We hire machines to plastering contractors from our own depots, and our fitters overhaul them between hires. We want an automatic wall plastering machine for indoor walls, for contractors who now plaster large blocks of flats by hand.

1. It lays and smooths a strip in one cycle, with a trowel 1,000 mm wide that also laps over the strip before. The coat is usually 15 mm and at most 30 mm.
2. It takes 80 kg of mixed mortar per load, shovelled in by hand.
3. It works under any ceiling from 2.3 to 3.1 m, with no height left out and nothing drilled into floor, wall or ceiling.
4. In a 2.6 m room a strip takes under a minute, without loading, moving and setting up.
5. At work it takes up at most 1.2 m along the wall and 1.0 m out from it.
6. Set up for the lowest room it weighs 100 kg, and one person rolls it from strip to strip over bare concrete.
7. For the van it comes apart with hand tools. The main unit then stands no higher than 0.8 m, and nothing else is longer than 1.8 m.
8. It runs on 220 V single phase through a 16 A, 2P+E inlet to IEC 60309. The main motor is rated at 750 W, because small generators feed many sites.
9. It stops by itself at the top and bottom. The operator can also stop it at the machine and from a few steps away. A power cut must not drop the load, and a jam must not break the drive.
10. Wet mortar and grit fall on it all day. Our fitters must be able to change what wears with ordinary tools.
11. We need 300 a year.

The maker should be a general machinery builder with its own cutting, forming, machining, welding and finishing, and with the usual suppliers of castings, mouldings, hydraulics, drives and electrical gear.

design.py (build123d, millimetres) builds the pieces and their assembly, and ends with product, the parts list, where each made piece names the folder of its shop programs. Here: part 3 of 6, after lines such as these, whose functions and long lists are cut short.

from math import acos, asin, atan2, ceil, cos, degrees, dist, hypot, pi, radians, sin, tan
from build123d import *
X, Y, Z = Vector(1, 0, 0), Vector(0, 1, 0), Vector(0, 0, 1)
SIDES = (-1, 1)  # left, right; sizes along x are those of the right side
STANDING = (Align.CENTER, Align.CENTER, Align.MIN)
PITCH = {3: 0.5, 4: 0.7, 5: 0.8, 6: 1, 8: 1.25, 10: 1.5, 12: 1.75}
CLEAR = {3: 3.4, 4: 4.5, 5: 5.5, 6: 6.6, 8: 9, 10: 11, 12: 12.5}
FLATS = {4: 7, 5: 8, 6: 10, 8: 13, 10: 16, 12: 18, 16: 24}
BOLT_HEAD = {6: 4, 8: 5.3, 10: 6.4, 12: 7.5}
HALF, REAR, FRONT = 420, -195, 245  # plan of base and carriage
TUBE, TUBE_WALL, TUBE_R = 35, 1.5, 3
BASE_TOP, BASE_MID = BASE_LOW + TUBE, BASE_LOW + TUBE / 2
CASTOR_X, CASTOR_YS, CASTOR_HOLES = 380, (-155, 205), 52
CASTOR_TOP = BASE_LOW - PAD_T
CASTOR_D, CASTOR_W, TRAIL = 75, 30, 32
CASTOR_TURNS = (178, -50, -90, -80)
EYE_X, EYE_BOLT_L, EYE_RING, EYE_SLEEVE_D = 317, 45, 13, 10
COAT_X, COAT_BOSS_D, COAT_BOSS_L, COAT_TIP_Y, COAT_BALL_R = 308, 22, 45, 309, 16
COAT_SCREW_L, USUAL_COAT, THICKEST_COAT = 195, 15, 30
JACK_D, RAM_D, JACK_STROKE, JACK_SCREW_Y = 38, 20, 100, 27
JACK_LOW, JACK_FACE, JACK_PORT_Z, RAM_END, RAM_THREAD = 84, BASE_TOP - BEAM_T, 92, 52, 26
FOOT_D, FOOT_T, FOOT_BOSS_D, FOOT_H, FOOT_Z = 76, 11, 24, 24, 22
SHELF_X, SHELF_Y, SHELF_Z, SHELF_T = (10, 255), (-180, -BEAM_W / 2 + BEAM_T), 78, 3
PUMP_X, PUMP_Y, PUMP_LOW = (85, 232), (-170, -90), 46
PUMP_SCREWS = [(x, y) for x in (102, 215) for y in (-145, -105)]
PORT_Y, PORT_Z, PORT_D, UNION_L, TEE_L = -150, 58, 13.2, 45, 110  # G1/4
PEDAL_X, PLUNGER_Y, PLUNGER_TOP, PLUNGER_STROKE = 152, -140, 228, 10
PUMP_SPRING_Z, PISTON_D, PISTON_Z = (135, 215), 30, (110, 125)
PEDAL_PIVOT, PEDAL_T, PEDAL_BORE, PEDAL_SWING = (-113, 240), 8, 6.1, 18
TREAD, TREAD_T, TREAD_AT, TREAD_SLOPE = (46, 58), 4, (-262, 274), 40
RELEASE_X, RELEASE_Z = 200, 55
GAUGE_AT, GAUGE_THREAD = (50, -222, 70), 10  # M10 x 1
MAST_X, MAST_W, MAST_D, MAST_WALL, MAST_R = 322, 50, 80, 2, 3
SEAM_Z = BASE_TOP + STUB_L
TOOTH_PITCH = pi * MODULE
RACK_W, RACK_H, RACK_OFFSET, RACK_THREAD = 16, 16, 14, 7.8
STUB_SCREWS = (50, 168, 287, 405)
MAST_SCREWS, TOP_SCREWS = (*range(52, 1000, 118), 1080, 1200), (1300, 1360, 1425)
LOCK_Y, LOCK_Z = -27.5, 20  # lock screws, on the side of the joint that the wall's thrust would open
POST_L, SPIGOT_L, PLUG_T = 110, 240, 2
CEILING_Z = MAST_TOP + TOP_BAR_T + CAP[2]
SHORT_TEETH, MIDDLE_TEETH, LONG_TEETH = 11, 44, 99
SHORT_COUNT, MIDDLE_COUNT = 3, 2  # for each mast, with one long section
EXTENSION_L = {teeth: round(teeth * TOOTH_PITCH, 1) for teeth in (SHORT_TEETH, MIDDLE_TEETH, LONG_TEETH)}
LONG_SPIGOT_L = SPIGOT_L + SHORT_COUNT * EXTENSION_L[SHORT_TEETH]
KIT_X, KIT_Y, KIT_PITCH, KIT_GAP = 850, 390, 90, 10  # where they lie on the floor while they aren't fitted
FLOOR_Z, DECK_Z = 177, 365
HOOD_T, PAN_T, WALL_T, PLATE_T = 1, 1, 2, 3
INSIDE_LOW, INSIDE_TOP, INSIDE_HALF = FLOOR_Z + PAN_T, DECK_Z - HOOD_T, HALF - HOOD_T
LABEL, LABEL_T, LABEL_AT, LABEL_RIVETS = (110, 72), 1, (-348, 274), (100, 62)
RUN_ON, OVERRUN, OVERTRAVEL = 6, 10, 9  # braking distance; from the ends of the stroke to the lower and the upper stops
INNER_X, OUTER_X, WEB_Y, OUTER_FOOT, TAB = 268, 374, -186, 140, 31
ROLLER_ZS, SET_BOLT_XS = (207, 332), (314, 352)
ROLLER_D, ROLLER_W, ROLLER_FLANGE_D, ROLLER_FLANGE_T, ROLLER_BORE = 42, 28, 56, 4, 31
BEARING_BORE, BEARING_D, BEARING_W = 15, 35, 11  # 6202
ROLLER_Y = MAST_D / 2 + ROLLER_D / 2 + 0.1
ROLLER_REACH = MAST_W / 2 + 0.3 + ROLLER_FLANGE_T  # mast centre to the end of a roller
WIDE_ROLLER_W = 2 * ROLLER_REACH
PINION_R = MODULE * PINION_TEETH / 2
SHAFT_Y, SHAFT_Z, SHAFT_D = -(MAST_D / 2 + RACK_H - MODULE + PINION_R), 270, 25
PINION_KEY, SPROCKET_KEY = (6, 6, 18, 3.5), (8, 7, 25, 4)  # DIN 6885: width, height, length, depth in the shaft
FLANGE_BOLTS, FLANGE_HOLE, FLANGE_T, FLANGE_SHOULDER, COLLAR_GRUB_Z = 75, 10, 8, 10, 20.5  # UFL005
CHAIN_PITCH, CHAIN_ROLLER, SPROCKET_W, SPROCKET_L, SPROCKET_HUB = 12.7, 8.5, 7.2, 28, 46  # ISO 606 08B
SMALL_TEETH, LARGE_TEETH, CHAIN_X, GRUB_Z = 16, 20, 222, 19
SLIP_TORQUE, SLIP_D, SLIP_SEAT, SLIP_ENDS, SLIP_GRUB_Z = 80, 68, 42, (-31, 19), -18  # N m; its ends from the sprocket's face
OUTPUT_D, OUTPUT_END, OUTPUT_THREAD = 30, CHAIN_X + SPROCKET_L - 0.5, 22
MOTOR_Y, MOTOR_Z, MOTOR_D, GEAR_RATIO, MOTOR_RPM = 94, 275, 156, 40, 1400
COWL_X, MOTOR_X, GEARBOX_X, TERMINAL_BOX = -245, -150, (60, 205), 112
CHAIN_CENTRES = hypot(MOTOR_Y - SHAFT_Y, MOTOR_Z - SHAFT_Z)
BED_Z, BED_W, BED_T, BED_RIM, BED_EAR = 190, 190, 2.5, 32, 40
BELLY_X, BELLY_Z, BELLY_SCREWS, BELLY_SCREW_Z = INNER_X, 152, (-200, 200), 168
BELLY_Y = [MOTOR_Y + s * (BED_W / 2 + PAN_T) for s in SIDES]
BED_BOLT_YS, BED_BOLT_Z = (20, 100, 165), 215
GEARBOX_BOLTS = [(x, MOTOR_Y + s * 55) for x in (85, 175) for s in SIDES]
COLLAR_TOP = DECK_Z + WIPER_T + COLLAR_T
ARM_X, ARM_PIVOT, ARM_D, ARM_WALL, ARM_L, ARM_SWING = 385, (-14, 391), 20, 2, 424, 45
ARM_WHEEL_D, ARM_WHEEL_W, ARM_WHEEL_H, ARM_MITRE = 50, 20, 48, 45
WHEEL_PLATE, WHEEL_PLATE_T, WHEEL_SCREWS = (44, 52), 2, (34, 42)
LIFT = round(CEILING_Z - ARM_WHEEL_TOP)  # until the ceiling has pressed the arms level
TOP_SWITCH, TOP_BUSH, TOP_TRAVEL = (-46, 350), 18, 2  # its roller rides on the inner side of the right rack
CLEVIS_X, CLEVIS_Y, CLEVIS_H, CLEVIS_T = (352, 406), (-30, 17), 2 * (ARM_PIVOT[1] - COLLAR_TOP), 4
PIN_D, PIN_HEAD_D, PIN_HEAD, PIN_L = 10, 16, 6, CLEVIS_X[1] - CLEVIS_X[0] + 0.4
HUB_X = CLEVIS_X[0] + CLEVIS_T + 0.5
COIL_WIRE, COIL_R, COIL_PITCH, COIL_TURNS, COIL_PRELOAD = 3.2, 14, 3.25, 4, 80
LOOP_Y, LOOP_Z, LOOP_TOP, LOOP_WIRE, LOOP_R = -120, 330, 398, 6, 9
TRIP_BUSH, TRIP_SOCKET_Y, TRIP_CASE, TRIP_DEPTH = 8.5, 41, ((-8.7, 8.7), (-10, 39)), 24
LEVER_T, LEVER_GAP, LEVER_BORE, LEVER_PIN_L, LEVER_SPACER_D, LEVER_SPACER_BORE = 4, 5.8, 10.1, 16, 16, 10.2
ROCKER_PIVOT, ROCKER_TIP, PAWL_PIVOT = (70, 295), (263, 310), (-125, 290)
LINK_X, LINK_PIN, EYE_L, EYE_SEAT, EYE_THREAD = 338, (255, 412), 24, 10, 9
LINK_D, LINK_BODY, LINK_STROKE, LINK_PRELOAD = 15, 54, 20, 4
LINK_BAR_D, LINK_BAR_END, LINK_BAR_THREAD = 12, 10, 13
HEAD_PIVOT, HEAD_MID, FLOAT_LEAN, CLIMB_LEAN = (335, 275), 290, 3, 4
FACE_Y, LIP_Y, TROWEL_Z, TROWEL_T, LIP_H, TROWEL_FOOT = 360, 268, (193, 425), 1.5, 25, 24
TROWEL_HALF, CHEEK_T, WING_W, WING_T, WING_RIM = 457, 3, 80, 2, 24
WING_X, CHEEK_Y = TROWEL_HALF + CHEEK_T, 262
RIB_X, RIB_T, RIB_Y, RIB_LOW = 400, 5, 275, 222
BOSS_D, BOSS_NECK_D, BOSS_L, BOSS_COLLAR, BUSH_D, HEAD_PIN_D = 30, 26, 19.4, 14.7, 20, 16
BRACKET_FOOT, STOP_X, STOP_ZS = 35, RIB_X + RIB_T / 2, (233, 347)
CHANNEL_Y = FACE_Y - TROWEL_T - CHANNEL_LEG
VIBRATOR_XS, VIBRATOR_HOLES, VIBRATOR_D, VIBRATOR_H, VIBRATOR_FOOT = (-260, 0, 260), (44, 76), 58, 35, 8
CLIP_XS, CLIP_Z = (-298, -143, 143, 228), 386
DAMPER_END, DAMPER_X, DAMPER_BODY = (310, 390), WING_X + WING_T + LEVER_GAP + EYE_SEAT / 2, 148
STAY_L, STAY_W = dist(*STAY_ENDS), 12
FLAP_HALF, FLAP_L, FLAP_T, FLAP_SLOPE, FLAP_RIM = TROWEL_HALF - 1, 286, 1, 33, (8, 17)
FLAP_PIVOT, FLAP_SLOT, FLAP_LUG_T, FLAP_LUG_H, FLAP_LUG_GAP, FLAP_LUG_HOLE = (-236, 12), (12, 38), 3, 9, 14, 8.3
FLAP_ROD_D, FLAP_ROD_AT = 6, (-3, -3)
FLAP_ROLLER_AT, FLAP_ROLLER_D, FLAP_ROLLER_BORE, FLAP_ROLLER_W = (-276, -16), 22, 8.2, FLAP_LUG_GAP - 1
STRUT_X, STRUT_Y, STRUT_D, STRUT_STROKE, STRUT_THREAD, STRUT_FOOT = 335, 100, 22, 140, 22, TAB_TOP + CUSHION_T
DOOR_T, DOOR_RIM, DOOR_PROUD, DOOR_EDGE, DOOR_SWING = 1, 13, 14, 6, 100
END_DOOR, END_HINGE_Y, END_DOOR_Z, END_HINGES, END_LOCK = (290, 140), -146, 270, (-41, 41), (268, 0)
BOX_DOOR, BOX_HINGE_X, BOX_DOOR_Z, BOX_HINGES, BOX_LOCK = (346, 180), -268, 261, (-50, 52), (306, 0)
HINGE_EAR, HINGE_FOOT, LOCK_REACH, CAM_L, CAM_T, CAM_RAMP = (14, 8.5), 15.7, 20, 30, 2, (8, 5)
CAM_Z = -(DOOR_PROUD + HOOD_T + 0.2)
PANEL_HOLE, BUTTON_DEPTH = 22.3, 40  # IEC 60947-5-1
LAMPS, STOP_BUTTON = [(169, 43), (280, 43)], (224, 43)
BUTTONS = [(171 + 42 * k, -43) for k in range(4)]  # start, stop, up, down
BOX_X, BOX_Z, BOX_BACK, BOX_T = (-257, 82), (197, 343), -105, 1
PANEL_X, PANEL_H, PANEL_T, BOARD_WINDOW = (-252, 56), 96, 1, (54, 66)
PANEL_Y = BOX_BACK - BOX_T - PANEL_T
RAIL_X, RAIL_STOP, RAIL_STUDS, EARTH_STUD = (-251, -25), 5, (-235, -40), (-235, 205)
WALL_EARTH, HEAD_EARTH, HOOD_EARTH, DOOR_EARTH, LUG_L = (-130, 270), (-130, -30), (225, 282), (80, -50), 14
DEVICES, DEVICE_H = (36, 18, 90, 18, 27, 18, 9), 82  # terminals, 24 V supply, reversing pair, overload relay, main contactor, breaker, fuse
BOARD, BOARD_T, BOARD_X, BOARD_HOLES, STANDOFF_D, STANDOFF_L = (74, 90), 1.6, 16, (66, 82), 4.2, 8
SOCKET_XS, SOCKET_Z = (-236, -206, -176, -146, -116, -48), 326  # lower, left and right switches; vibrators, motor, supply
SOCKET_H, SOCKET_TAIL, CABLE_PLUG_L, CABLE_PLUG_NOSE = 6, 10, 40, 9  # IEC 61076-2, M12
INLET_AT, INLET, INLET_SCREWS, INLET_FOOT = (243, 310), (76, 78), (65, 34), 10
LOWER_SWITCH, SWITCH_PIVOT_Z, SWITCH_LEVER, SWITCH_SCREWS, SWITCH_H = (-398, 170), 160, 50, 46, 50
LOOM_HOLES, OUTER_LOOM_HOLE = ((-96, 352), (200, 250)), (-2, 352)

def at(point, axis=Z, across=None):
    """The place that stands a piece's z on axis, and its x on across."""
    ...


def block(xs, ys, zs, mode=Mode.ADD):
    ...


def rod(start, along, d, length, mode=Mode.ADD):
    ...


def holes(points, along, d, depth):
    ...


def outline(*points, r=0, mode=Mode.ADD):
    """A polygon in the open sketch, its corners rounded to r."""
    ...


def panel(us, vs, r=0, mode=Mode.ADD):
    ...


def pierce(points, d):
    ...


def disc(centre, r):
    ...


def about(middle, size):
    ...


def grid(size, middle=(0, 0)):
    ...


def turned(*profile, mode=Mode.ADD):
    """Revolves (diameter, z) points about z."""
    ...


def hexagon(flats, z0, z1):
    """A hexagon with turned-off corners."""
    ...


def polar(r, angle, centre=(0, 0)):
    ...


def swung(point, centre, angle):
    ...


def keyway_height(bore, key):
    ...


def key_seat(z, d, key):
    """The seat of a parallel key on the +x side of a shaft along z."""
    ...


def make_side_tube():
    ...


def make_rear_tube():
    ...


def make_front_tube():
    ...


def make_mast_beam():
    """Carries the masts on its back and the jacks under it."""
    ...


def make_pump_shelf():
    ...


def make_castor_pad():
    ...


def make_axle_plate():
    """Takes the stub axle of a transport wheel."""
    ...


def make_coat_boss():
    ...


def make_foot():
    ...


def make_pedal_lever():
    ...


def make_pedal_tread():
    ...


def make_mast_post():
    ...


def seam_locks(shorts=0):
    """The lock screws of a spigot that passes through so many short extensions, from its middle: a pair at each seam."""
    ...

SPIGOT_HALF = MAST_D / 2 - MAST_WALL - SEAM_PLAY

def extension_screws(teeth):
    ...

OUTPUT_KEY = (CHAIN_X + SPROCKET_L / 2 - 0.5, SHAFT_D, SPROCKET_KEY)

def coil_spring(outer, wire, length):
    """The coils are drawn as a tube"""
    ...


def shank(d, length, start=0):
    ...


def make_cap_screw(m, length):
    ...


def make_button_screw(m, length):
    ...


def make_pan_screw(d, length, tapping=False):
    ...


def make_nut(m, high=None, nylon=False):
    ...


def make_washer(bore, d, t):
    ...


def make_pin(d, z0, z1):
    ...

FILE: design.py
def make_earth_lug():
    with BuildPart() as part:
        with BuildSketch():
            Circle(4)
            panel((0, LUG_L), (-2, 2))
            pierce([(0, 0)], 4.3)
        extrude(amount=0.8)
        rod((LUG_L, 0, 2.2), -X, 3.6, 7)
    return part.part


def make_eye_bolt():
    with BuildPart() as part:
        turned((0, 0), (14, 0), (14, 2), (8, 5), (0, 5))
        shank(6, EYE_BOLT_L)
        with Locations(at((0, 0, EYE_RING), X)):
            Torus(8, 2)
    return part.part


def make_snap_hook():
    """Takes the step that is hung on the base. Drawn from its upper bow, without the gate"""
    with BuildPart() as part:
        with BuildLine():
            Line((-5, 0, -9), (-5, 0, -5))
            ThreePointArc((-5, 0, -5), (0, 0, 0), (5, 0, -5))
            Line((5, 0, -5), (5, 0, -36))
            ThreePointArc((5, 0, -36), (0, 0, -41), (-5, 0, -36))
            Line((-5, 0, -36), (-5, 0, -14))
        with BuildSketch(Plane.XY.offset(-9)):
            disc((-5, 0), 2)
        sweep()
    return part.part


def make_coat_ball():
    with BuildPart() as part:
        Sphere(COAT_BALL_R)
        split(bisect_by=Plane.XY.offset(-13))
        holes([(0, 0, -13)], Z, 12, 16)
    return part.part


# ---------------------------------------------------------------- bought units: castors and hydraulics


def make_castor_plate():
    with BuildPart() as part:
        with BuildSketch(Plane.XY.offset(CASTOR_TOP)):
            RectangleRounded(68, 68, 7)
            pierce(grid((CASTOR_HOLES, CASTOR_HOLES)), CLEAR[6])
        extrude(amount=-3)
        rod((0, 0, CASTOR_TOP - 3), -Z, 54, 5)
        rod((0, 0, CASTOR_TOP - 8), -Z, 12, 7)
    return part.part


def make_castor_fork():
    crown, axle = CASTOR_TOP - 8.1, CASTOR_D / 2
    with BuildPart() as part:
        with BuildSketch(Plane.XZ):
            outline((-24, crown - 4), (-24, crown - 16), (TRAIL - 9, axle - 9), (TRAIL + 12, axle - 9), (TRAIL + 12, crown - 26), (21, crown - 4), r=5)
            with Locations((TRAIL - 10, axle + 22)):
                SlotOverall(20, 8, rotation=110, mode=Mode.SUBTRACT)
        extrude(amount=CASTOR_W / 2 + 4, both=True)
        block((-40, 60), about(0, CASTOR_W + 3), (0, crown), Mode.SUBTRACT)
        turned((12.2, crown), (58, crown), (63, crown - 3), (63, crown - 7), (12.2, crown - 7))
        rod((TRAIL, -CASTOR_W / 2 - 4, axle), Y, 8, CASTOR_W + 8)
        for s in SIDES:
            rod((TRAIL, s * (CASTOR_W / 2 + 4), axle), Y * s, 13, 4)
    return part.part


def make_castor_hub():
    half = [(8.2, 16.3), (18, 16.3), (22, 9), (50, 9), (54, 15), (60, 15)]
    with BuildPart() as part:
        turned(*half, *[(d, -z) for d, z in half[::-1]])
    return part.part


def make_wheel(d, bore, width, r):
    with BuildPart() as part:
        Cylinder(d / 2, width)
        fillet(part.edges().filter_by(GeomType.CIRCLE), r)
        Hole(bore / 2)
    return part.part


def make_wheel_bracket():
    with BuildPart() as part:
        with BuildSketch(Plane.YZ):
            outline((-22, 0), (22, 0), (7, ARM_WHEEL_H + 3), (-7, ARM_WHEEL_H + 3))
            disc((0, ARM_WHEEL_H), 8)
        extrude(amount=ARM_WHEEL_W / 2 + 2.3, both=True)
        block(about(0, ARM_WHEEL_W + 0.6), (-25, 25), (0, 2 * ARM_WHEEL_H), Mode.SUBTRACT)
        with BuildSketch():
            RectangleRounded(*WHEEL_PLATE, 4)
            pierce(grid(WHEEL_SCREWS), CLEAR[4])
        extrude(amount=2)
        rod((-ARM_WHEEL_W / 2 - 5, 0, ARM_WHEEL_H), X, 6, ARM_WHEEL_W + 10)
    return part.part


def make_jack_cylinder():
    with BuildPart() as part:
        block((-22, 22), (-38, 38), (JACK_LOW, JACK_FACE))
        rod((0, 0, JACK_FACE), Z, JACK_D, JACK_STROKE + 25)
        rod((0, -38, JACK_PORT_Z), -Y, 14, 16)  # G1/4 hose tail
        holes([(0, 0, JACK_LOW)], Z, RAM_D + 0.1, 40)
        holes([(0, 0, JACK_LOW + 40)], Z, 32, JACK_STROKE + 20)
        holes([(0, s * JACK_SCREW_Y, JACK_FACE) for s in SIDES], -Z, 6, 16)
    return part.part


def make_jack_ram():
    piston = JACK_LOW + 40 + JACK_STROKE
    with BuildPart() as part:
        turned((0, RAM_END), (RAM_D, RAM_END), (RAM_D, piston), (31.9, piston), (31.9, piston + 20), (0, piston + 20))
        shank(12, RAM_THREAD, RAM_END)
    return part.part


def make_pump_body():
    """Valve block with its tank, the plunger's barrel and the pedal's post."""
    y, z = PEDAL_PIVOT
    with BuildPart() as part:
        block(PUMP_X, PUMP_Y, (PUMP_LOW, SHELF_Z))
        chamfer(part.edges(), 1)
        block((PUMP_X[0] + 3, PUMP_X[1] - 3), (PUMP_Y[1], PUMP_Y[1] + 75), (PUMP_LOW + 1, SHELF_Z - 1))
        rod((PEDAL_X, PLUNGER_Y, SHELF_Z), Z, 36, PUMP_SPRING_Z[0] - SHELF_Z)
        rod((PEDAL_X, PLUNGER_Y, SHELF_Z), Z, 24, PUMP_SPRING_Z[1] - PLUNGER_STROKE - SHELF_Z)
        block(about(PEDAL_X, 24), about(y, 12), (SHELF_Z, z + 8))
        block(about(PEDAL_X, PEDAL_T + 0.6), about(y, 12), (z - 9, z + 8), Mode.SUBTRACT)  # the pedal's heel rests here
        block(about(PEDAL_X, PEDAL_T + 0.6), (y - 6, y + 1), (z - 14, z), Mode.SUBTRACT)
        holes([(PEDAL_X - 12, y, z)], X, 5.97, 24)
        holes([(PEDAL_X, PLUNGER_Y, PISTON_Z[1])], Z, 16.05, 90)
        holes([(PEDAL_X, PLUNGER_Y, PISTON_Z[1])], -Z, PISTON_D + 0.05, PISTON_Z[1] - PISTON_Z[0] + PLUNGER_STROKE)
        holes([(*p, SHELF_Z) for p in PUMP_SCREWS], -Z, 8, 12)
        holes([(PEDAL_X, PUMP_Y[0], RELEASE_Z)], Y, 10, 14)
        holes([(RELEASE_X, PUMP_Y[0], RELEASE_Z)], Y, 10.1, 12)
        for x, way in zip(PUMP_X, (X, -X)):
            holes([(x, PORT_Y, PORT_Z)], way, PORT_D, 11)
    return part.part


def make_pump_plunger():
    cap = PUMP_SPRING_Z[1]
    with BuildPart() as part:
        turned((0, PISTON_Z[0]), (PISTON_D, PISTON_Z[0]), (PISTON_D, PISTON_Z[1]), (16, PISTON_Z[1]), (16, cap), (36, cap), (36, cap + 3), (12, cap + 4), (12, PLUNGER_TOP), (0, PLUNGER_TOP))
        fillet(part.edges().filter_by(GeomType.CIRCLE).sort_by(Axis.Z)[-1], 5)
    return part.part

def make_release_lever():
    with BuildPart() as part:
        turned((0, -12), (10, -12), (10, 0.1), (18, 0.1), (18, 10), (10, 10), (10, 25), (0, 25))
        rod((-24, 0, 20), X, 8, 66)
    return part.part


def make_relief_cap():
    with BuildPart() as part:
        hexagon(19, 0, 16)
        shank(10, 12)
    return part.part


def hose_end(length):
    """G1/4 stud, union nut and crimped ferrule."""
    turned((0, -10), (PORT_D, -10), (PORT_D, length - 24), (16, length - 24), (16, length), (0, length))
    hexagon(19, 0, 12)


def make_hose_union():
    with BuildPart() as part:
        hose_end(UNION_L)
        Hole(2.5)
    return part.part


def make_gauge_tee():
    """Drawn along its run, with x up and the branch toward -y."""
    along, up = PUMP_X[0] - GAUGE_AT[0], GAUGE_AT[2] - PORT_Z
    with BuildPart() as part:
        hose_end(TEE_L)
        hexagon(17, along + 18, along + 32)
        block((-9, up + 7.5), (-10, 9), about(along, 20))
        holes([(0, 0, -10)], Z, 5, TEE_L + 10)
        holes([(up, -10, along)], Y, GAUGE_THREAD, 14)
        holes([(0, 1, along)], X, 3, up)
    return part.part


def make_pressure_gauge():
    """It looks up at the operator. Drawn from the middle of its case, on the stem's axis."""
    reach = PORT_Y - GAUGE_AT[1]
    with BuildPart() as part:
        turned((0, -7), (56, -7), (60, -5), (60, 19), (64, 19), (64, 25), (61, 27), (55, 27), (55, 24), (0, 24))
        rod((0, 25, 0), Y, 13, reach - 35)
        rod((0, 25, 0), Y, GAUGE_THREAD, reach - 25)
        rod((0, -25, 9), -Y, 12, 9)
    return part.part


# ---------------------------------------------------------------- bought units: drive, drawn along z with x toward the wall and y up


def make_gearbox_case():
    (back, front), foot = GEARBOX_X, BED_Z - MOTOR_Z
    with BuildPart() as part:
        turned((0, back), (160, back), (160, back + 10), (140, back + 12), (140, front - 35), (80, front - 12), (70, front), (0, front))
        block((-72, 72), (foot, foot + 18), (back + 12, front - 15))
        block((-40, 40), (foot, 0), (back + 14, front - 38))
        rod((0, 60, back + 60), Y, 18, 18)  # oil plug
        turned((0, back), (19.2, back), (19.2, back + 18), (128, back + 18), (128, front - 42), (OUTPUT_D + 0.1, front - 42), (OUTPUT_D + 0.1, front), (0, front), mode=Mode.SUBTRACT)
        holes([(y - MOTOR_Y, foot, x) for x, y in GEARBOX_BOLTS], Y, 10, 18)
    return part.part


def make_gearbox_output():
    """The motor's pinion shaft is piloted in its end. The teeth and the layshaft aren't drawn"""
    start, wheel, end = GEARBOX_X[0] + 35, GEARBOX_X[1] - 42.2, OUTPUT_END
    with BuildPart() as part:
        turned((0, start + 15.2), (19.2, start + 15.2), (19.2, start), (30, start), (30, wheel - 26), (110, wheel - 26), (110, wheel), (OUTPUT_D, wheel), (OUTPUT_D, CHAIN_X), (SHAFT_D, CHAIN_X), (SHAFT_D, end - 1), (SHAFT_D - 2, end), (0, end))
        key_seat(*OUTPUT_KEY)
        holes([(0, 0, end)], -Z, 10, OUTPUT_THREAD)
    return part.part


def make_motor_stator():
    """IEC frame 80, with its fins and the box for terminals and capacitors."""
    front = GEARBOX_X[0]
    with BuildPart() as part:
        turned((0, MOTOR_X), (138, MOTOR_X), (138, front - 10), (160, front - 10), (160, front), (0, front))
        with BuildSketch(Plane.XY.offset(MOTOR_X + 10)):
            with PolarLocations(MOTOR_D / 2 - 6, 24, 7.5):
                Rectangle(12, 3)
        extrude(amount=front - MOTOR_X - 30)
        block((-TERMINAL_BOX, -60), (-42, 42), (-110, 10))
        turned((0, MOTOR_X), (19.1, MOTOR_X), (19.1, MOTOR_X + 20), (70, MOTOR_X + 20), (70, front - 20), (19.1, front - 20), (19.1, front), (0, front), mode=Mode.SUBTRACT)
    return part.part


def make_motor_rotor():
    """Shaft, cage, brake disc and fan."""
    front, fan, lining = GEARBOX_X[0], COWL_X + 10, MOTOR_X - 10
    with BuildPart() as part:
        rod((0, 0, fan), Z, 19, front + 50 - fan)
        rod((0, 0, MOTOR_X + 20.2), Z, 25, front - MOTOR_X - 40.4)
        rod((0, 0, MOTOR_X + 55), Z, 69.4, 100)
        rod((0, 0, lining), Z, 90, 8)
        rod((0, 0, fan + 20), Z, 125, 3)
        with BuildSketch(Plane.XY.offset(fan)):
            with PolarLocations(34, 7):
                Rectangle(54, 2)
        extrude(amount=20)
    return part.part


def make_motor_brake():
    with BuildPart() as part:
        turned((96, MOTOR_X), (112, MOTOR_X), (112, MOTOR_X - 52), (26, MOTOR_X - 52), (26, MOTOR_X - 10.3), (96, MOTOR_X - 10.3))
    return part.part


def make_fan_cowl():
    with BuildPart() as part:
        turned((0, COWL_X), (136, COWL_X), (MOTOR_D, COWL_X + 12), (MOTOR_D, MOTOR_X + 9), (MOTOR_D - 2, MOTOR_X + 9), (MOTOR_D - 2, COWL_X + 12.5), (135, COWL_X + 1), (0, COWL_X + 1))
        with BuildSketch(Plane.XY.offset(MOTOR_X + 1)):
            with PolarLocations(MOTOR_D / 2 - 5.7, 4, 45):
                Rectangle(10, 10)
            pierce([(0, 0)], 138)
        extrude(amount=8)
        with BuildSketch(Plane.XY.offset(COWL_X)):
            with GridLocations(11, 1, 8, 1):
                SlotOverall(85, 7, rotation=90)
        extrude(amount=1, mode=Mode.SUBTRACT)
    return part.part


def pitch_radius(teeth):
    return CHAIN_PITCH / 2 / sin(pi / teeth)


def toothed_plate(teeth, phase=0):
    r = pitch_radius(teeth)
    with BuildSketch() as plate:
        Circle(r + 2.5)
        with PolarLocations(r, teeth, phase):
            Circle(CHAIN_ROLLER / 2 + 0.05, mode=Mode.SUBTRACT)
            outline((-1.5, -4), (3, -5.6), (3, 5.6), (-1.5, 4), mode=Mode.SUBTRACT)
    extrude(plate.sketch, SPROCKET_W)


def keyed_bore(ends, grub_z):
    holes([(0, 0, ends[0])], Z, SHAFT_D + 0.02, ends[1] - ends[0])
    block((0, keyway_height(SHAFT_D, SPROCKET_KEY)), about(0, SPROCKET_KEY[0]), ends, Mode.SUBTRACT)
    holes([(0, 0, grub_z)], Y, 6, SPROCKET_HUB)


def make_small_sprocket():
    with BuildPart() as part:
        toothed_plate(SMALL_TEETH)
        Cylinder(SPROCKET_HUB / 2, SPROCKET_L, align=STANDING)
        keyed_bore((0, SPROCKET_L), GRUB_Z)
    return part.part


def make_large_sprocket(phase):
    with BuildPart() as part:
        toothed_plate(LARGE_TEETH, phase)
        Hole(SLIP_SEAT / 2 + 0.05)
    return part.part


def make_slip_hub():
    back, front = SLIP_ENDS
    with BuildPart() as part:
        turned((0, back), (SPROCKET_HUB, back), (SPROCKET_HUB, -9), (SLIP_D, -9), (SLIP_D, 0), (SLIP_SEAT, 0), (SLIP_SEAT, front), (0, front))
        keyed_bore(SLIP_ENDS, SLIP_GRUB_Z)
    return part.part


def make_slip_nut():
    """Squeezes the large sprocket against the hub. Its disc springs, pressure plate and lining are drawn in one with it"""
    plate = SPROCKET_W + 6
    with BuildPart() as part:
        turned((0, SPROCKET_W), (SLIP_D, SPROCKET_W), (SLIP_D, plate), (SLIP_SEAT, plate + 2), (0, plate + 2))
        hexagon(55, plate - 2, SLIP_ENDS[1])
        Hole(SLIP_SEAT / 2)
    return part.part


def make_chain():
    """46 links, drawn about the cross shaft. The side plates are drawn as two bands"""
    small, large = pitch_radius(SMALL_TEETH), pitch_radius(LARGE_TEETH)
    leave = degrees(acos((large - small) / CHAIN_CENTRES))
    wheels = (((0, 0), large), ((CHAIN_CENTRES, 0), small))
    wraps = [[polar(large, 360 * k / LARGE_TEETH) for k in range(5, 16)], [polar(small, 360 * k / SMALL_TEETH, wheels[1][0]) for k in range(-4, 5)]]
    runs = [(a[0] + (b[0] - a[0]) * k / 14, a[1] + (b[1] - a[1]) * k / 14) for a, b in ((wraps[0][-1], wraps[1][0]), (wraps[1][-1], wraps[0][0])) for k in range(1, 14)]
    with BuildPart() as part:
        with BuildSketch(Plane.XY.offset(-3.3), Plane.XY.offset(SPROCKET_W + 0.3)):
            for grow, mode in ((5.5, Mode.ADD), (-5.5, Mode.SUBTRACT)):
                for centre, r in wheels:
                    with Locations(centre):
                        Circle(r + grow, mode=mode)
                outline(*[polar(r + grow, leave, c) for c, r in wheels], *[polar(r + grow, -leave, c) for c, r in wheels[::-1]], mode=mode)
        extrude(amount=3)
        with BuildSketch(Plane.XY.offset(-0.3)):
            with Locations(*wraps[0], *wraps[1], *runs):
                Circle(CHAIN_ROLLER / 2)
        extrude(amount=SPROCKET_W + 0.6)
    return part.part


def make_flange_bearing():
    with BuildPart() as part:
        with BuildSketch():
            SlotOverall(95, 22, rotation=90)
            outline((-27, -13), (-10, -41), (10, -41), (27, -13), (27, 13), (10, 41), (-10, 41), (-27, 13))
            pierce([(0, v) for v in about(0, FLANGE_BOLTS)], FLANGE_HOLE)
        extrude(amount=FLANGE_T)
        Cylinder(29, 16, align=STANDING)
        Hole(16.05)
    return part.part


def make_bearing_insert():
    """Inner ring with its eccentric locking collar."""
    with BuildPart() as part:
        turned((SHAFT_D, 2), (32, 2), (32, 16.2), (37, 16.2), (37, 25), (SHAFT_D, 25))
        holes([(0, 0, COLLAR_GRUB_Z)], X, 5, SHAFT_D)
    return part.part


# ---------------------------------------------------------------- bought units: head


def eye(z, d, bore, width):
    """An eye across x on the end of a rod along z."""
    rod((-width / 2, 0, z), X, d, width)
    holes([(-width, 0, z)], X, bore, 2 * width)


def make_strut_body():
    length = COLLAR_TOP + 2 - STRUT_FOOT
    with BuildPart() as part:
        turned((0, 0), (STRUT_D, 0), (STRUT_D, length - 1), (STRUT_D - 2, length), (10.1, length), (10.1, STRUT_STROKE + 30), (19, STRUT_STROKE + 30), (19, 20), (0, 20))
        shank(8, STRUT_THREAD)
    return part.part


def make_strut_rod():
    piston, top = STRUT_STROKE + 20, FLAP_HINGE_Z - STRUT_FOOT
    with BuildPart() as part:
        turned((0, piston), (18.9, piston), (18.9, piston + 10), (10, piston + 10), (10, top - 6), (0, top - 6))
        eye(top, 17, 8.1, 10.6)
    return part.part


def make_damper_body():
    with BuildPart() as part:
        turned((0, 7), (8, 7), (8, 16), (19, 16), (19, DAMPER_BODY), (8.1, DAMPER_BODY), (8.1, 40), (0, 40))
        eye(0, 18, LEVER_BORE, 9.8)
    return part.part


def make_damper_rod():
    with BuildPart() as part:
        rod((0, 0, 80), Z, 8, DAMPER_L - 87)
        eye(DAMPER_L, 18, LEVER_BORE, 9.8)
    return part.part


def make_link_body():
    """A short gas spring: stiff while it tips the head, it gives when the head is on its stop and the carriage runs on"""
    with BuildPart() as part:
        turned((0, 6), (9, 6), (9, 10), (LINK_D, 10), (LINK_D, LINK_BODY), (6.1, LINK_BODY), (6.1, LINK_STROKE + 22), (12, LINK_STROKE + 22), (12, 16), (0, 16))
        eye(0, LINK_BAR_END + 8, LINK_BAR_END + 0.1, EYE_SEAT - 0.4)
    return part.part


def make_link_rod():
    """With the arms latched it is pushed in further than the linkage gives, and presses the head onto its stop."""
    piston = LINK_STROKE + 16 - LINK_PRELOAD
    with BuildPart() as part:
        turned((0, piston), (11.9, piston), (11.9, piston + 6), (6, piston + 6), (6, LINK_ROD_END), (0, LINK_ROD_END))
    return part.part


def make_link_eye(bore):
    with BuildPart() as part:
        rod((0, 0, 6), Z, 9, EYE_L - 6)
        eye(0, bore + 8, bore + 0.1, EYE_SEAT - 0.4)
        holes([(0, 0, EYE_L)], -Z, 6, 14)
    return part.part


def make_turnbuckle():
    with BuildPart() as part:
        rod((0, 0, 5), Z, 6, STAY_L - 10)
        rod((0, 0, 22), Z, 9, STAY_L - 44)
        hexagon(10, *about(STAY_L / 2, 12))
        for z in (0, STAY_L):
            eye(z, 15, 6.2, STAY_W)
    return part.part


def make_vibrator():
    with BuildPart() as part:
        rod((-60, 0, VIBRATOR_H), X, VIBRATOR_D, 120)
        fillet(part.edges().filter_by(GeomType.CIRCLE), 6)
        with BuildSketch():
            RectangleRounded(VIBRATOR_HOLES[0] + 18, VIBRATOR_HOLES[1] + 16, 5)
            pierce(grid(VIBRATOR_HOLES), CLEAR[6])
        extrude(amount=VIBRATOR_FOOT)
        block((-28, 28), (-20, 20), (0, 20))
        block((-14, 14), (20, 42), about(VIBRATOR_H + 6, 28))
    return part.part


# ---------------------------------------------------------------- bought units: doors and electrics


def make_hinge_foot():
    with BuildPart() as part:
        block((-8, 4.5), (-19.5, 19.5), (-DOOR_PROUD, 3 - DOOR_PROUD))
        block((-8, -4.6), (-12, 12), (-DOOR_PROUD, 3))  # the leaf opens against this
        block((-5, 4.4), (-4.8, 4.8), (-DOOR_PROUD, 0))
        rod((0, -4.8, 0), Y, 9, 9.6)
        rod((0, -12, 0), Y, 4, 24)
        holes([(0, s * HINGE_FOOT, -DOOR_PROUD) for s in SIDES], Z, CLEAR[3], 3)
    return part.part


def make_hinge_leaf():
    with BuildPart() as part:
        block((7, 10.5), (-12, 12), (0, 4))
        for s in SIDES:
            rod((0, s * 5, 0), Y * s, 9, 7)
            block((0, 10.5), (s * 5, s * 12), (0, 4))
            block((0, HINGE_EAR[0] + 4), (s * 5, s * 12), (0, 2))
        holes([(0, -12, 0)], Y, 4.1, 24)
        holes([(HINGE_EAR[0], s * HINGE_EAR[1], 0) for s in SIDES], Z, CLEAR[3], 2)
    return part.part


def make_lock_barrel():
    with BuildPart() as part:
        turned((10.1, 4), (19, 4), (24, 2), (24, 0), (16, 0), (16, CAM_Z + 0.2), (10.1, CAM_Z + 0.2))
    return part.part


def make_lock_plug():
    """With the key in it."""
    with BuildPart() as part:
        turned((0, 5), (13, 5), (13, 4.1), (10, 4.1), (10, CAM_Z), (0, CAM_Z))
        block((-3, 3), (-3, 3), (CAM_Z - CAM_T + 0.2, CAM_Z))
        block((-1, 1), (-4, 4), (5, 12))
        rod((-1, 0, 19), X, 20, 2)
        holes([(-1, 0, 24)], X, 4, 2)
        holes([(0, 0, CAM_Z - CAM_T)], Z, 4, 10)
    return part.part


def make_lock_cam():
    """Its ramps draw the door onto the gasket."""
    run, rise = CAM_RAMP
    face = [(-8 - run, -rise), (-8, 0), (8, 0), (8 + run, -rise)]
    with BuildPart() as part:
        with BuildSketch():
            Circle(8)
            panel((0, CAM_L), (-8, 8))
            Rectangle(6.2, 6.2, mode=Mode.SUBTRACT)
        extrude(amount=-CAM_T)
        with BuildSketch(Plane.YZ.offset(CAM_L)):
            outline(*face, *[(y, z - CAM_T) for y, z in face[::-1]])
        extrude(amount=8 - CAM_L)
    return part.part


def make_button_body():
    with BuildPart() as part:
        turned((0, -BUTTON_DEPTH), (20, -BUTTON_DEPTH), (20, -14), (22, -14), (22, 0), (30, 0), (30, 8), (27, 11), (22, 11), (22, 4), (0, 4))
    return part.part


def make_button_cap():
    with BuildPart() as part:
        rod((0, 0, 4), Z, 21.6, 8)
        fillet(part.edges().sort_by(Axis.Z)[-1], 1.5)
    return part.part


def make_mushroom():
    with BuildPart() as part:
        rod((0, 0, 17), Z, 40, 12)
        fillet(part.edges().sort_by(Axis.Z)[-1], 6)
        rod((0, 0, 4), Z, 21.6, 13)
    return part.part


def make_inlet_housing():
    """IEC 60309 wall inlet, drawn on the wall with y up."""
    w, h = INLET
    with BuildPart() as part:
        with BuildSketch(Plane.ZX.offset(-h / 2)):
            panel((0, 64), (-27, 27), 6)
        with BuildSketch(Plane.ZX.offset(h / 2)):
            panel((0, 34), (-22, 22), 6)
        loft()
        with BuildSketch():
            RectangleRounded(w, h, 5)
            pierce(grid(INLET_SCREWS), CLEAR[4])
        extrude(amount=INLET_FOOT)
        block((-12, 12), (-h / 2, 7 - h / 2), (55, 74))  # catch for the socket's lid
        rod((0, h / 2, 19), Y, 26, 4)
        holes([(0, 0, 0)], Z, 18, 15)
    return part.part


def make_inlet_shroud():
    """16 A, two poles and earth."""
    with BuildPart() as part:
        turned((0, 0), (47, 0), (47, 36), (43.5, 36), (43.5, 3), (0, 3))
        for angle, d in ((90, 7), (210, 5), (330, 5)):
            rod((*polar(8.75, angle), 3), Z, d, 30)
    return part.part


def make_mounting_rail():
    """EN 60715 top-hat rail, 35 x 7.5."""
    half = [(13.5, 0), (13.5, 6.5), (17.5, 6.5), (17.5, 7.5), (12.5, 7.5), (12.5, 1)]
    with BuildPart() as part:
        with BuildSketch(Plane.YZ.offset(RAIL_X[0])):
            outline(*half, *[(-u, v) for u, v in half[::-1]])
        extrude(amount=RAIL_X[1] - RAIL_X[0])
        holes([(x, 0, 0) for x in RAIL_STUDS], Z, CLEAR[4], 1)
    return part.part


def make_rail_device(width):
    """DIN 43880 case. Two sprung catches snap behind the rail's lips."""
    half = [(16.5, 7.5), (16.5, 22), (17.5, 22), (17.5, 6.5), (16.8, 6.5), (16.8, 6), (18, 2), (19, 2), (19, 22), (20.5, 22), (20.5, 2), (DEVICE_H / 2, 2), (DEVICE_H / 2, 48), (22.5, 48), (22.5, 66)]
    with BuildPart() as part:
        with BuildSketch(Plane.YZ):
            outline(*half, *[(-u, v) for u, v in half[::-1]])
        extrude(amount=width / 2 - 0.25, both=True)
        block(about(0, width / 2), (-5, 5), (66, 70))
        holes([(u, v, 48) for u, v in grid((width / 2, 64))], -Z, min(6, width / 3), 5)
    return part.part


def make_rail_stop():
    with BuildPart() as part:
        add(make_rail_device(RAIL_STOP))
        block(about(0, RAIL_STOP), (-24, 24), (0, 35), Mode.INTERSECT)
    return part.part


def plunger_switch(xs, ys, bush):
    """Drawn from the back of the panel that it is screwed into."""
    block(xs, ys, (-TRIP_DEPTH, 0))
    rod((0, 0, 0), Z, 12, bush)
    holes([(0, 0, bush)], -Z, 7.1, bush + 12)


def make_ceiling_switch():
    socket = (0, TRIP_SOCKET_Y, OUTER_LOOM_HOLE[1] - INSIDE_TOP)
    with BuildPart() as part:
        plunger_switch(*TRIP_CASE, TRIP_BUSH)
        rod(socket, -Y, 16, 3)
        holes([socket], -Y, 12, CABLE_PLUG_NOSE + 1)
    return part.part


def make_top_switch():
    with BuildPart() as part:
        plunger_switch(*TRIP_CASE[::-1], TOP_BUSH)
    return part.part


def make_top_plunger():
    """Drawn pressed in by the rack, and in one with its roller"""
    axle = RACK_X - RACK_W / 2 - INNER_X - 5
    with BuildPart() as part:
        rod((0, 0, -8), Z, 7, axle + 10)
        rod((-2, 0, axle), X, 10, 4)
    return part.part


def make_lower_switch():
    """Drawn from the underside of the floor pan."""
    pivot = SWITCH_PIVOT_Z - FLOOR_Z
    with BuildPart() as part:
        block((-12, 12), (-14, 14), (pivot - 9, SWITCH_H))
        block((-12, 12), about(0, SWITCH_SCREWS + 12), (-3, 0))
        holes([(0, y, -3) for y in about(0, SWITCH_SCREWS)], Z, CLEAR[4], 3)
        holes([(-12, 0, pivot)], X, 7.1, 12)
    return part.part


def make_switch_lever():
    tip = (-SWITCH_LEVER, BASE_TOP + 8 - SWITCH_PIVOT_Z)
    with BuildPart() as part:
        with BuildSketch(Plane.YZ.offset(-16)):
            SlotCenterPoint((tip[0] / 2, tip[1] / 2), tip, 13)
            SlotCenterPoint((tip[0] / 2, tip[1] / 2), (0.75 * tip[0], 0.75 * tip[1]), 6, mode=Mode.SUBTRACT)
        extrude(amount=3)
        rod((-13, 0, 0), X, 7, 13)
        rod((-13, *tip), X, 16, 7)
    return part.part


# ---------------------------------------------------------------- places


def side(s, x=0, y=0, z=0):
    """A right-hand place, or the same piece turned over for the left."""
    return Pos(s * x, y, z) * Rot(0, 180 * (s < 0), 0)


def outward(x, *points):
    return [at((s * x, *p), X * s) for s in SIDES for p in points]


def inward(x, *points):
    return [at((s * x, *p), X * -s) for s in SIDES for p in points]


def both(points, axis=Z):
    return [at((s * x, y, z), axis) for s in SIDES for x, y, z in points]


def between(x, a, b):
    """Stands a piece at a, pointing at b, in a plane across x."""
    return at((x, *a), (0, b[0] - a[0], b[1] - a[1]), X)


def spot(place, *point):
    return [round(v, 3) for v in (place * Pos(*(point or (0, 0, 0)))).position]


def heading(place, way=Z):
    return [round(v, 6) for v in (place * Pos(way)).position - place.position]


def lined_up(rows, pose, start, count=1, length=0):
    """So many pieces in each row, end to end."""
    return [row * Pos(0, 0, start + k * (length + KIT_GAP)) * pose for row in rows for k in range(count)]


def rib_edge(lean, z):
    """Where the back of a head rib stands at that height, with the head leaning back."""
    y0, z0 = swung((RIB_Y, HEAD_PIVOT[1]), HEAD_PIVOT, lean)
    return y0 - (z - z0) * tan(radians(lean))


CASTORS = [Pos(s * CASTOR_X, y, 0) for s in SIDES for y in CASTOR_YS]
FORKS = [place * Rot(0, 0, turn) for place, turn in zip(CASTORS, CASTOR_TURNS)]
WHEELS = [place * at((TRAIL, 0, CASTOR_D / 2), Y) for place in FORKS]
COAT_BOSS_Y = about(FRONT - TUBE / 2, COAT_BOSS_L)
# The coat screws are drawn in, as for transport. Run out by COAT_SETBACK, the balls lie in the finished face; each turn more adds 1.75 mm of coat.
COAT_SETBACK = swung((FACE_Y, TROWEL_Z[1] - 2 * TROWEL_T), HEAD_PIVOT, -FLOAT_LEAN)[0] - COAT_TIP_Y - COAT_BALL_R
COAT_RANGE = ceil(COAT_SETBACK + THICKEST_COAT)
COAT_TURN, USUAL_TURN = (int(360 * travel / PITCH[12]) for travel in (COAT_RANGE, COAT_SETBACK + USUAL_COAT))
RACK_X = MAST_X - RACK_OFFSET
MAST_LOCKS = [(LOCK_Y, z) for z in (BASE_TOP + LOCK_Z, *about(SEAM_Z, 2 * LOCK_Z))]
RACK_SCREW_ZS = [SEAM_Z - z for z in STUB_SCREWS] + [SEAM_Z + z for z in MAST_SCREWS + TOP_SCREWS]

# The extensions aren't fitted. They lie on the floor by the machine, in three rows for each mast: spigots, short and long sections, middle sections
KIT_ROWS = [[at((KIT_X, KIT_Y + (2 * row + k) * KIT_PITCH, 0), -X, -Y) for k in range(2)] for row in range(3)]
RACK_EDGE, MAST_CORNER = (RACK_W / 2 - RACK_OFFSET, -MAST_D / 2 - RACK_H), (MAST_W / 2 - MAST_R, MAST_R - MAST_D / 2)  # a section rests on these
SECTION_TILT = degrees(asin(MAST_R / dist(RACK_EDGE, MAST_CORNER)) - atan2(MAST_CORNER[1] - RACK_EDGE[1], MAST_CORNER[0] - RACK_EDGE[0]))
SECTION_LYING = Pos(0, -swung(RACK_EDGE, (0, 0), SECTION_TILT)[1], 0) * Rot(0, 0, SECTION_TILT)
SPIGOT_LYING = Rot(0, 0, 180) * Pos(0, -SPIGOT_HALF, 0)
EXTENSIONS = {
    SHORT_TEETH: lined_up(KIT_ROWS[1], SECTION_LYING, 0, SHORT_COUNT, EXTENSION_L[SHORT_TEETH]),
    MIDDLE_TEETH: lined_up(KIT_ROWS[2], SECTION_LYING, 0, MIDDLE_COUNT, EXTENSION_L[MIDDLE_TEETH]),
    LONG_TEETH: lined_up(KIT_ROWS[1], SECTION_LYING, SHORT_COUNT * (EXTENSION_L[SHORT_TEETH] + KIT_GAP)),
}
EXTENSION_RACKS = {teeth: [p * Pos(-RACK_OFFSET, -MAST_D / 2, 0) for p in places] for teeth, places in EXTENSIONS.items()}
EXTENSION_RACK_SCREWS = [p * at((0, MAST_WALL, z), Y) for teeth, places in EXTENSION_RACKS.items() for p in places for z in extension_screws(teeth)]
LONG_SPIGOTS = lined_up(KIT_ROWS[0], SPIGOT_LYING, LONG_SPIGOT_L / 2)
SPARE_SPIGOTS = lined_up(KIT_ROWS[0], SPIGOT_LYING, LONG_SPIGOT_L + KIT_GAP + SPIGOT_L / 2, MIDDLE_COUNT, SPIGOT_L)
# The lock screws are kept in their nuts, run down onto the spigots.
EXTENSION_LOCKS = [p * at((MAST_W / 2 - MAST_WALL, *lock), X) for places, shorts in ((LONG_SPIGOTS, SHORT_COUNT), (SPARE_SPIGOTS, 0)) for p in places for lock in seam_locks(shorts)]

ROLLERS = [at((s * (MAST_X - face * ROLLER_REACH), face * ROLLER_Y, z), X * s * face) for s in SIDES for z in ROLLER_ZS for face in (1, -1)]
ROLLER_BEARINGS = [place * Pos(0, 0, z) for place, width in zip(ROLLERS, (WIDE_ROLLER_W, ROLLER_W) * 4) for z in (0, width - BEARING_W)]
ROLLER_FORKS = [(MAST_X + ROLLER_REACH, -ROLLER_Y, z) for z in ROLLER_ZS]
MESH_ANGLE = degrees(((SEAM_Z - SHAFT_Z + TOOTH_PITCH / 2) % TOOTH_PITCH - TOOTH_PITCH / 2) / PINION_R)
CHAIN_ANGLE = degrees(atan2(MOTOR_Z - SHAFT_Z, MOTOR_Y - SHAFT_Y))
SHAFT = at((0, SHAFT_Y, SHAFT_Z), X, (0, *polar(1, MESH_ANGLE)))
SHAFT_ENDS = [SHAFT * at((0, 0, 0), Z * s) for s in SIDES]
MOTOR = at((0, MOTOR_Y, MOTOR_Z), X)
OUTPUT = MOTOR * Rot(0, 0, CHAIN_ANGLE)
BEARING_BOLTS = [(SHAFT_Y, z) for z in about(SHAFT_Z, FLANGE_BOLTS)]
COLLAR_GRUBS = [place * at((SHAFT_D / 2 + 6, 0, COLLAR_GRUB_Z), X) for place in outward(INNER_X + PLATE_T, (SHAFT_Y, SHAFT_Z))]
BED_BOLTS = [(y, BED_BOLT_Z) for y in BED_BOLT_YS]
BELLY_FIXINGS = [at((x, y, BELLY_SCREW_Z), Y * s) for s, y in zip(SIDES, BELLY_Y) for x in BELLY_SCREWS]

DOORS = [*outward(HALF + DOOR_PROUD, (END_HINGE_Y, END_DOOR_Z)), at((BOX_HINGE_X, REAR - HOOD_T - DOOR_PROUD, BOX_DOOR_Z), -Y)]
HINGES = [place * Pos(0, v, 0) for place, vs in zip(DOORS, (END_HINGES, END_HINGES, BOX_HINGES)) for v in vs]
LOCKS = [place * Pos(*lock, 0) for place, lock in zip(DOORS, (END_LOCK, END_LOCK, BOX_LOCK))]
CONTROLS = [DOORS[2] * Pos(*p, 0) for p in (*BUTTONS, *LAMPS, STOP_BUTTON)]
PANEL = at((0, PANEL_Y, BOX_DOOR_Z), -Y)
ON_RAIL = [PANEL * Pos(RAIL_X[0] + RAIL_STOP + sum(DEVICES[:k]) + width / 2, 0, 0) for k, width in enumerate(DEVICES)]
BOARD_PLACE = PANEL * Pos(BOARD_X, 0, STANDOFF_L - PANEL_T)
SOCKETS = [at((x, BOX_BACK, SOCKET_Z), Y) for x in SOCKET_XS]
TOP_SWITCH_PLACE = at((INNER_X, *TOP_SWITCH), X)
INLET_PLACE = at((INLET_AT[0], REAR, INLET_AT[1]), -Y)
LABEL_PLACE = at((LABEL_AT[0], REAR, LABEL_AT[1]), -Y)

ARMS = [Pos(s * ARM_X, *ARM_PIVOT) for s in SIDES]
ARM_ENDS = [place * Pos(0, -ARM_L, 0) * Rot(ARM_MITRE, 0, 0) * Pos(0, 0, WHEEL_PLATE_T) for place in ARMS]
ARM_WHEELS = [place * at((0, 0, ARM_WHEEL_H), X) for place in ARM_ENDS]
COIL_X = HUB_X + COIL_WIRE / 2 + 0.1
ARM_GIVE = OVERTRAVEL / (ARM_PIVOT[0] - spot(ARM_WHEELS[0])[1])  # radians past level, with the carriage on its upper stops
LINK_GIVE = ARM_GIVE * (ARM_PIVOT[0] - LOOP_Y) * (ROCKER_TIP[0] - ROCKER_PIVOT[0]) / (ROCKER_PIVOT[0] - LOOP_Y)

HEAD = Pos(0, *HEAD_PIVOT) * Rot(-FLOAT_LEAN, 0, 0) * Pos(0, -HEAD_PIVOT[0], -HEAD_PIVOT[1])
LINK_TOP, DAMPER_FRONT = (swung(p, HEAD_PIVOT, -FLOAT_LEAN) for p in (LINK_PIN, DAMPER_END))
DAMPER_L = dist(ARM_PIVOT, DAMPER_FRONT)
DAMPER = between(DAMPER_X, ARM_PIVOT, DAMPER_FRONT)
DAMPER_SCREW = at((WING_X + WING_T, *DAMPER_FRONT), X)
PIN_CLIPS = [at((s * (CLEVIS_X[1] - PIN_L), *ARM_PIVOT), X * -s, -Z) for s in SIDES] + [at((DAMPER_X + EYE_SEAT / 2, *ARM_PIVOT), X, -Z)]
LINKS = [between(s * LINK_X, ROCKER_TIP, LINK_TOP) for s in SIDES]
LINK_L = dist(ROCKER_TIP, LINK_TOP)
LINK_ROD_END = round(LINK_L) - EYE_L + EYE_THREAD
LINK_HEADS = [place * at((0, 0, LINK_L), -Z) for place in LINKS]
CHANNEL = HEAD * at((0, CHANNEL_Y, HEAD_MID), -Y)

EARTHS = [
    (at((EARTH_STUD[0], BOX_BACK - BOX_T, EARTH_STUD[1]), -Y), BOX_T),
    (at((WALL_EARTH[0], FRONT, WALL_EARTH[1]), Y), WALL_T),
    (CHANNEL * Pos(*HEAD_EARTH), TROWEL_T),
    (at((HOOD_EARTH[0], REAR + HOOD_T, HOOD_EARTH[1]), Y), HOOD_T),
    (DOORS[2] * at((*DOOR_EARTH, -DOOR_T), -Z, -X), DOOR_T),
]
CLIPS = [HEAD * at((x, LIP_Y + TROWEL_T, CLIP_Z), -Y) for x in CLIP_XS]
BOSSES = [HEAD * place for place in inward(RIB_X + RIB_T + BOSS_COLLAR, HEAD_PIVOT)]
TILT_STOPS = [(STOP_X, rib_edge(lean, z + rim * FLATS[8] / 2) - BOLT_HEAD[8], z) for lean, rim, z in zip((-FLOAT_LEAN, CLIMB_LEAN), SIDES, STOP_ZS)]

FLAP_REACH, FLAP_ROD_REACH = (swung(p, (0, 0), -FLAP_SLOPE) for p in (FLAP_PIVOT, FLAP_ROD_AT))
ROD_TRACK = swung((HEAD_PIVOT[0], TROWEL_Z[1] + FLAP_ROD_D / 2), HEAD_PIVOT, -FLOAT_LEAN)
FLAP_EDGE_Y = STRUT_Y - FLAP_REACH[0]
FLAP_EDGE_Z = ROD_TRACK[1] + (ROD_TRACK[0] - FLAP_EDGE_Y - FLAP_ROD_REACH[0]) * tan(radians(FLOAT_LEAN)) - FLAP_ROD_REACH[1]
FLAP_HINGE_Z = FLAP_EDGE_Z + FLAP_REACH[1]
FLAP = Pos(0, FLAP_EDGE_Y, FLAP_EDGE_Z) * Rot(-FLAP_SLOPE, 0, 0)
FLAP_PIN_X = STRUT_X - FLAP_LUG_GAP / 2 - FLAP_LUG_T
FLAP_LUG_XS = [x for s in SIDES for x in about(s * STRUT_X, FLAP_LUG_GAP + FLAP_LUG_T)]
FLAP_AXES = [(STRUT_Y, FLAP_HINGE_Z), spot(FLAP, 0, *FLAP_ROLLER_AT)[1:]]  # of the strut eyes, and of the rollers
STRUT_PRESSED = ceil(FLAP_HINGE_Z + FLAP_LUG_H + LIFT - CEILING_Z)  # with the arms level


def copies(piece, places):
    return [place * piece for place in places]


if __name__ == "__main__":
    tapping, small_tapping = make_pan_screw(4.2, 9.5, True), make_pan_screw(2.9, 9.5, True)
    lock_nut = {m: make_nut(m, nylon=True) for m in (4, 5, 6, 8, 12)}
    assembly = Compound(children=[
        *copies(make_side_tube(), both([(HALF - TUBE / 2, 0, BASE_MID)])),  # Side tube
        Pos(0, REAR + TUBE / 2, BASE_MID) * make_rear_tube(),  # Rear tube-1
        Pos(0, FRONT - TUBE / 2, BASE_MID) * make_front_tube(),  # Front tube-1
        Pos(0, 0, BASE_TOP) * make_mast_beam(),  # Mast beam-1
        *copies(make_mast_post(), [side(s, MAST_X, 0, BASE_TOP + POST_L / 2) for s in SIDES]),  # Mast post
        Pos(0, 0, SHELF_Z) * make_pump_shelf(),  # Pump shelf-1
        *copies(make_castor_pad(), [p * Pos(0, 0, CASTOR_TOP) for p in CASTORS]),  # Castor pad
        *copies(make_axle_plate(), outward(HALF, (0, BASE_MID))),  # Axle plate
        *copies(make_coat_boss(), both([(COAT_X, COAT_BOSS_Y[0], BASE_MID)], Y)),  # Coat boss
        *copies(make_pin(12, -COAT_SCREW_L, 0), both([(COAT_X, COAT_TIP_Y, BASE_MID)], Y)),  # Coat screw
        *copies(lock_nut[12], both([(COAT_X, COAT_BOSS_Y[0] - COAT_RANGE, BASE_MID)], -Y)),  # Coat stop
        *copies(make_nut(12), both([(COAT_X, COAT_BOSS_Y[1], BASE_MID)], Y)),  # Coat nut
        *copies(make_coat_ball(), both([(COAT_X, COAT_TIP_Y, BASE_MID)], Y)),  # Coat ball
        *copies(make_castor_plate(), CASTORS),  # Castor plate
        *copies(make_castor_fork(), FORKS),  # Castor fork
        *copies(make_castor_hub(), WHEELS),  # Castor hub
        *copies(make_wheel(CASTOR_D, 60, CASTOR_W, 6), WHEELS),  # Castor tyre
        *copies(make_button_screw(6, 10), [p * at((u, v, CASTOR_TOP - 3), -Z) for p in CASTORS for u, v in grid((CASTOR_HOLES, CASTOR_HOLES))]),  # Castor screw
        *copies(make_eye_bolt(), both([(EYE_X, REAR, BASE_MID)], -Y)),  # Eye bolt
        *copies(make_washer(6.4, EYE_SLEEVE_D, TUBE - TUBE_WALL), both([(EYE_X, REAR + TUBE_WALL, BASE_MID)], Y)),  # Eye sleeve
        *copies(lock_nut[6], both([(EYE_X, REAR + TUBE, BASE_MID)], Y)),  # Eye nut
        *copies(make_snap_hook(), both([(EYE_X, REAR - EYE_RING, BASE_MID - 4)])),  # Snap hook
        *copies(make_jack_cylinder(), both([(MAST_X, 0, 0)])),  # Jack cylinder
        *copies(make_jack_ram(), both([(MAST_X, 0, 0)])),  # Jack ram
        *copies(make_cap_screw(6, 16), both([(MAST_X, s * JACK_SCREW_Y, BASE_TOP) for s in SIDES])),  # Jack screw
        *copies(make_nut(12, 6), both([(MAST_X, 0, FOOT_Z + FOOT_H)])),  # Foot nut
        *copies(make_foot(), both([(MAST_X, 0, FOOT_Z)])),  # Foot
        Location() * make_pump_body(),  # Pump body-1
        Pos(PEDAL_X, PLUNGER_Y, 0) * make_pump_plunger(),  # Pump plunger-1
        Pos(PEDAL_X, PLUNGER_Y, PUMP_SPRING_Z[0]) * coil_spring(34, 3.5, PUMP_SPRING_Z[1] - PUMP_SPRING_Z[0]),  # Pump spring-1
        at((RELEASE_X, PUMP_Y[0], RELEASE_Z), -Y) * make_release_lever(),  # Release lever-1
        at((PEDAL_X, PUMP_Y[0], RELEASE_Z), -Y) * make_relief_cap(),  # Relief cap-1
        *copies(make_cap_screw(8, 12), [Pos(*p, SHELF_Z + SHELF_T) for p in PUMP_SCREWS]),  # Pump screw
        at((PUMP_X[0], PORT_Y, PORT_Z), -X, Z) * make_gauge_tee(),  # Gauge tee-1
        at((PUMP_X[1], PORT_Y, PORT_Z), X) * make_hose_union(),  # Hose union-1
        Pos(GAUGE_AT) * make_pressure_gauge(),  # Pressure gauge-1
        Pos(PEDAL_X, 0, 0) * make_pedal_lever(),  # Pedal lever-1
        Pos(PEDAL_X, *TREAD_AT) * Rot(-TREAD_SLOPE, 0, 0) * make_pedal_tread(),  # Pedal tread-1
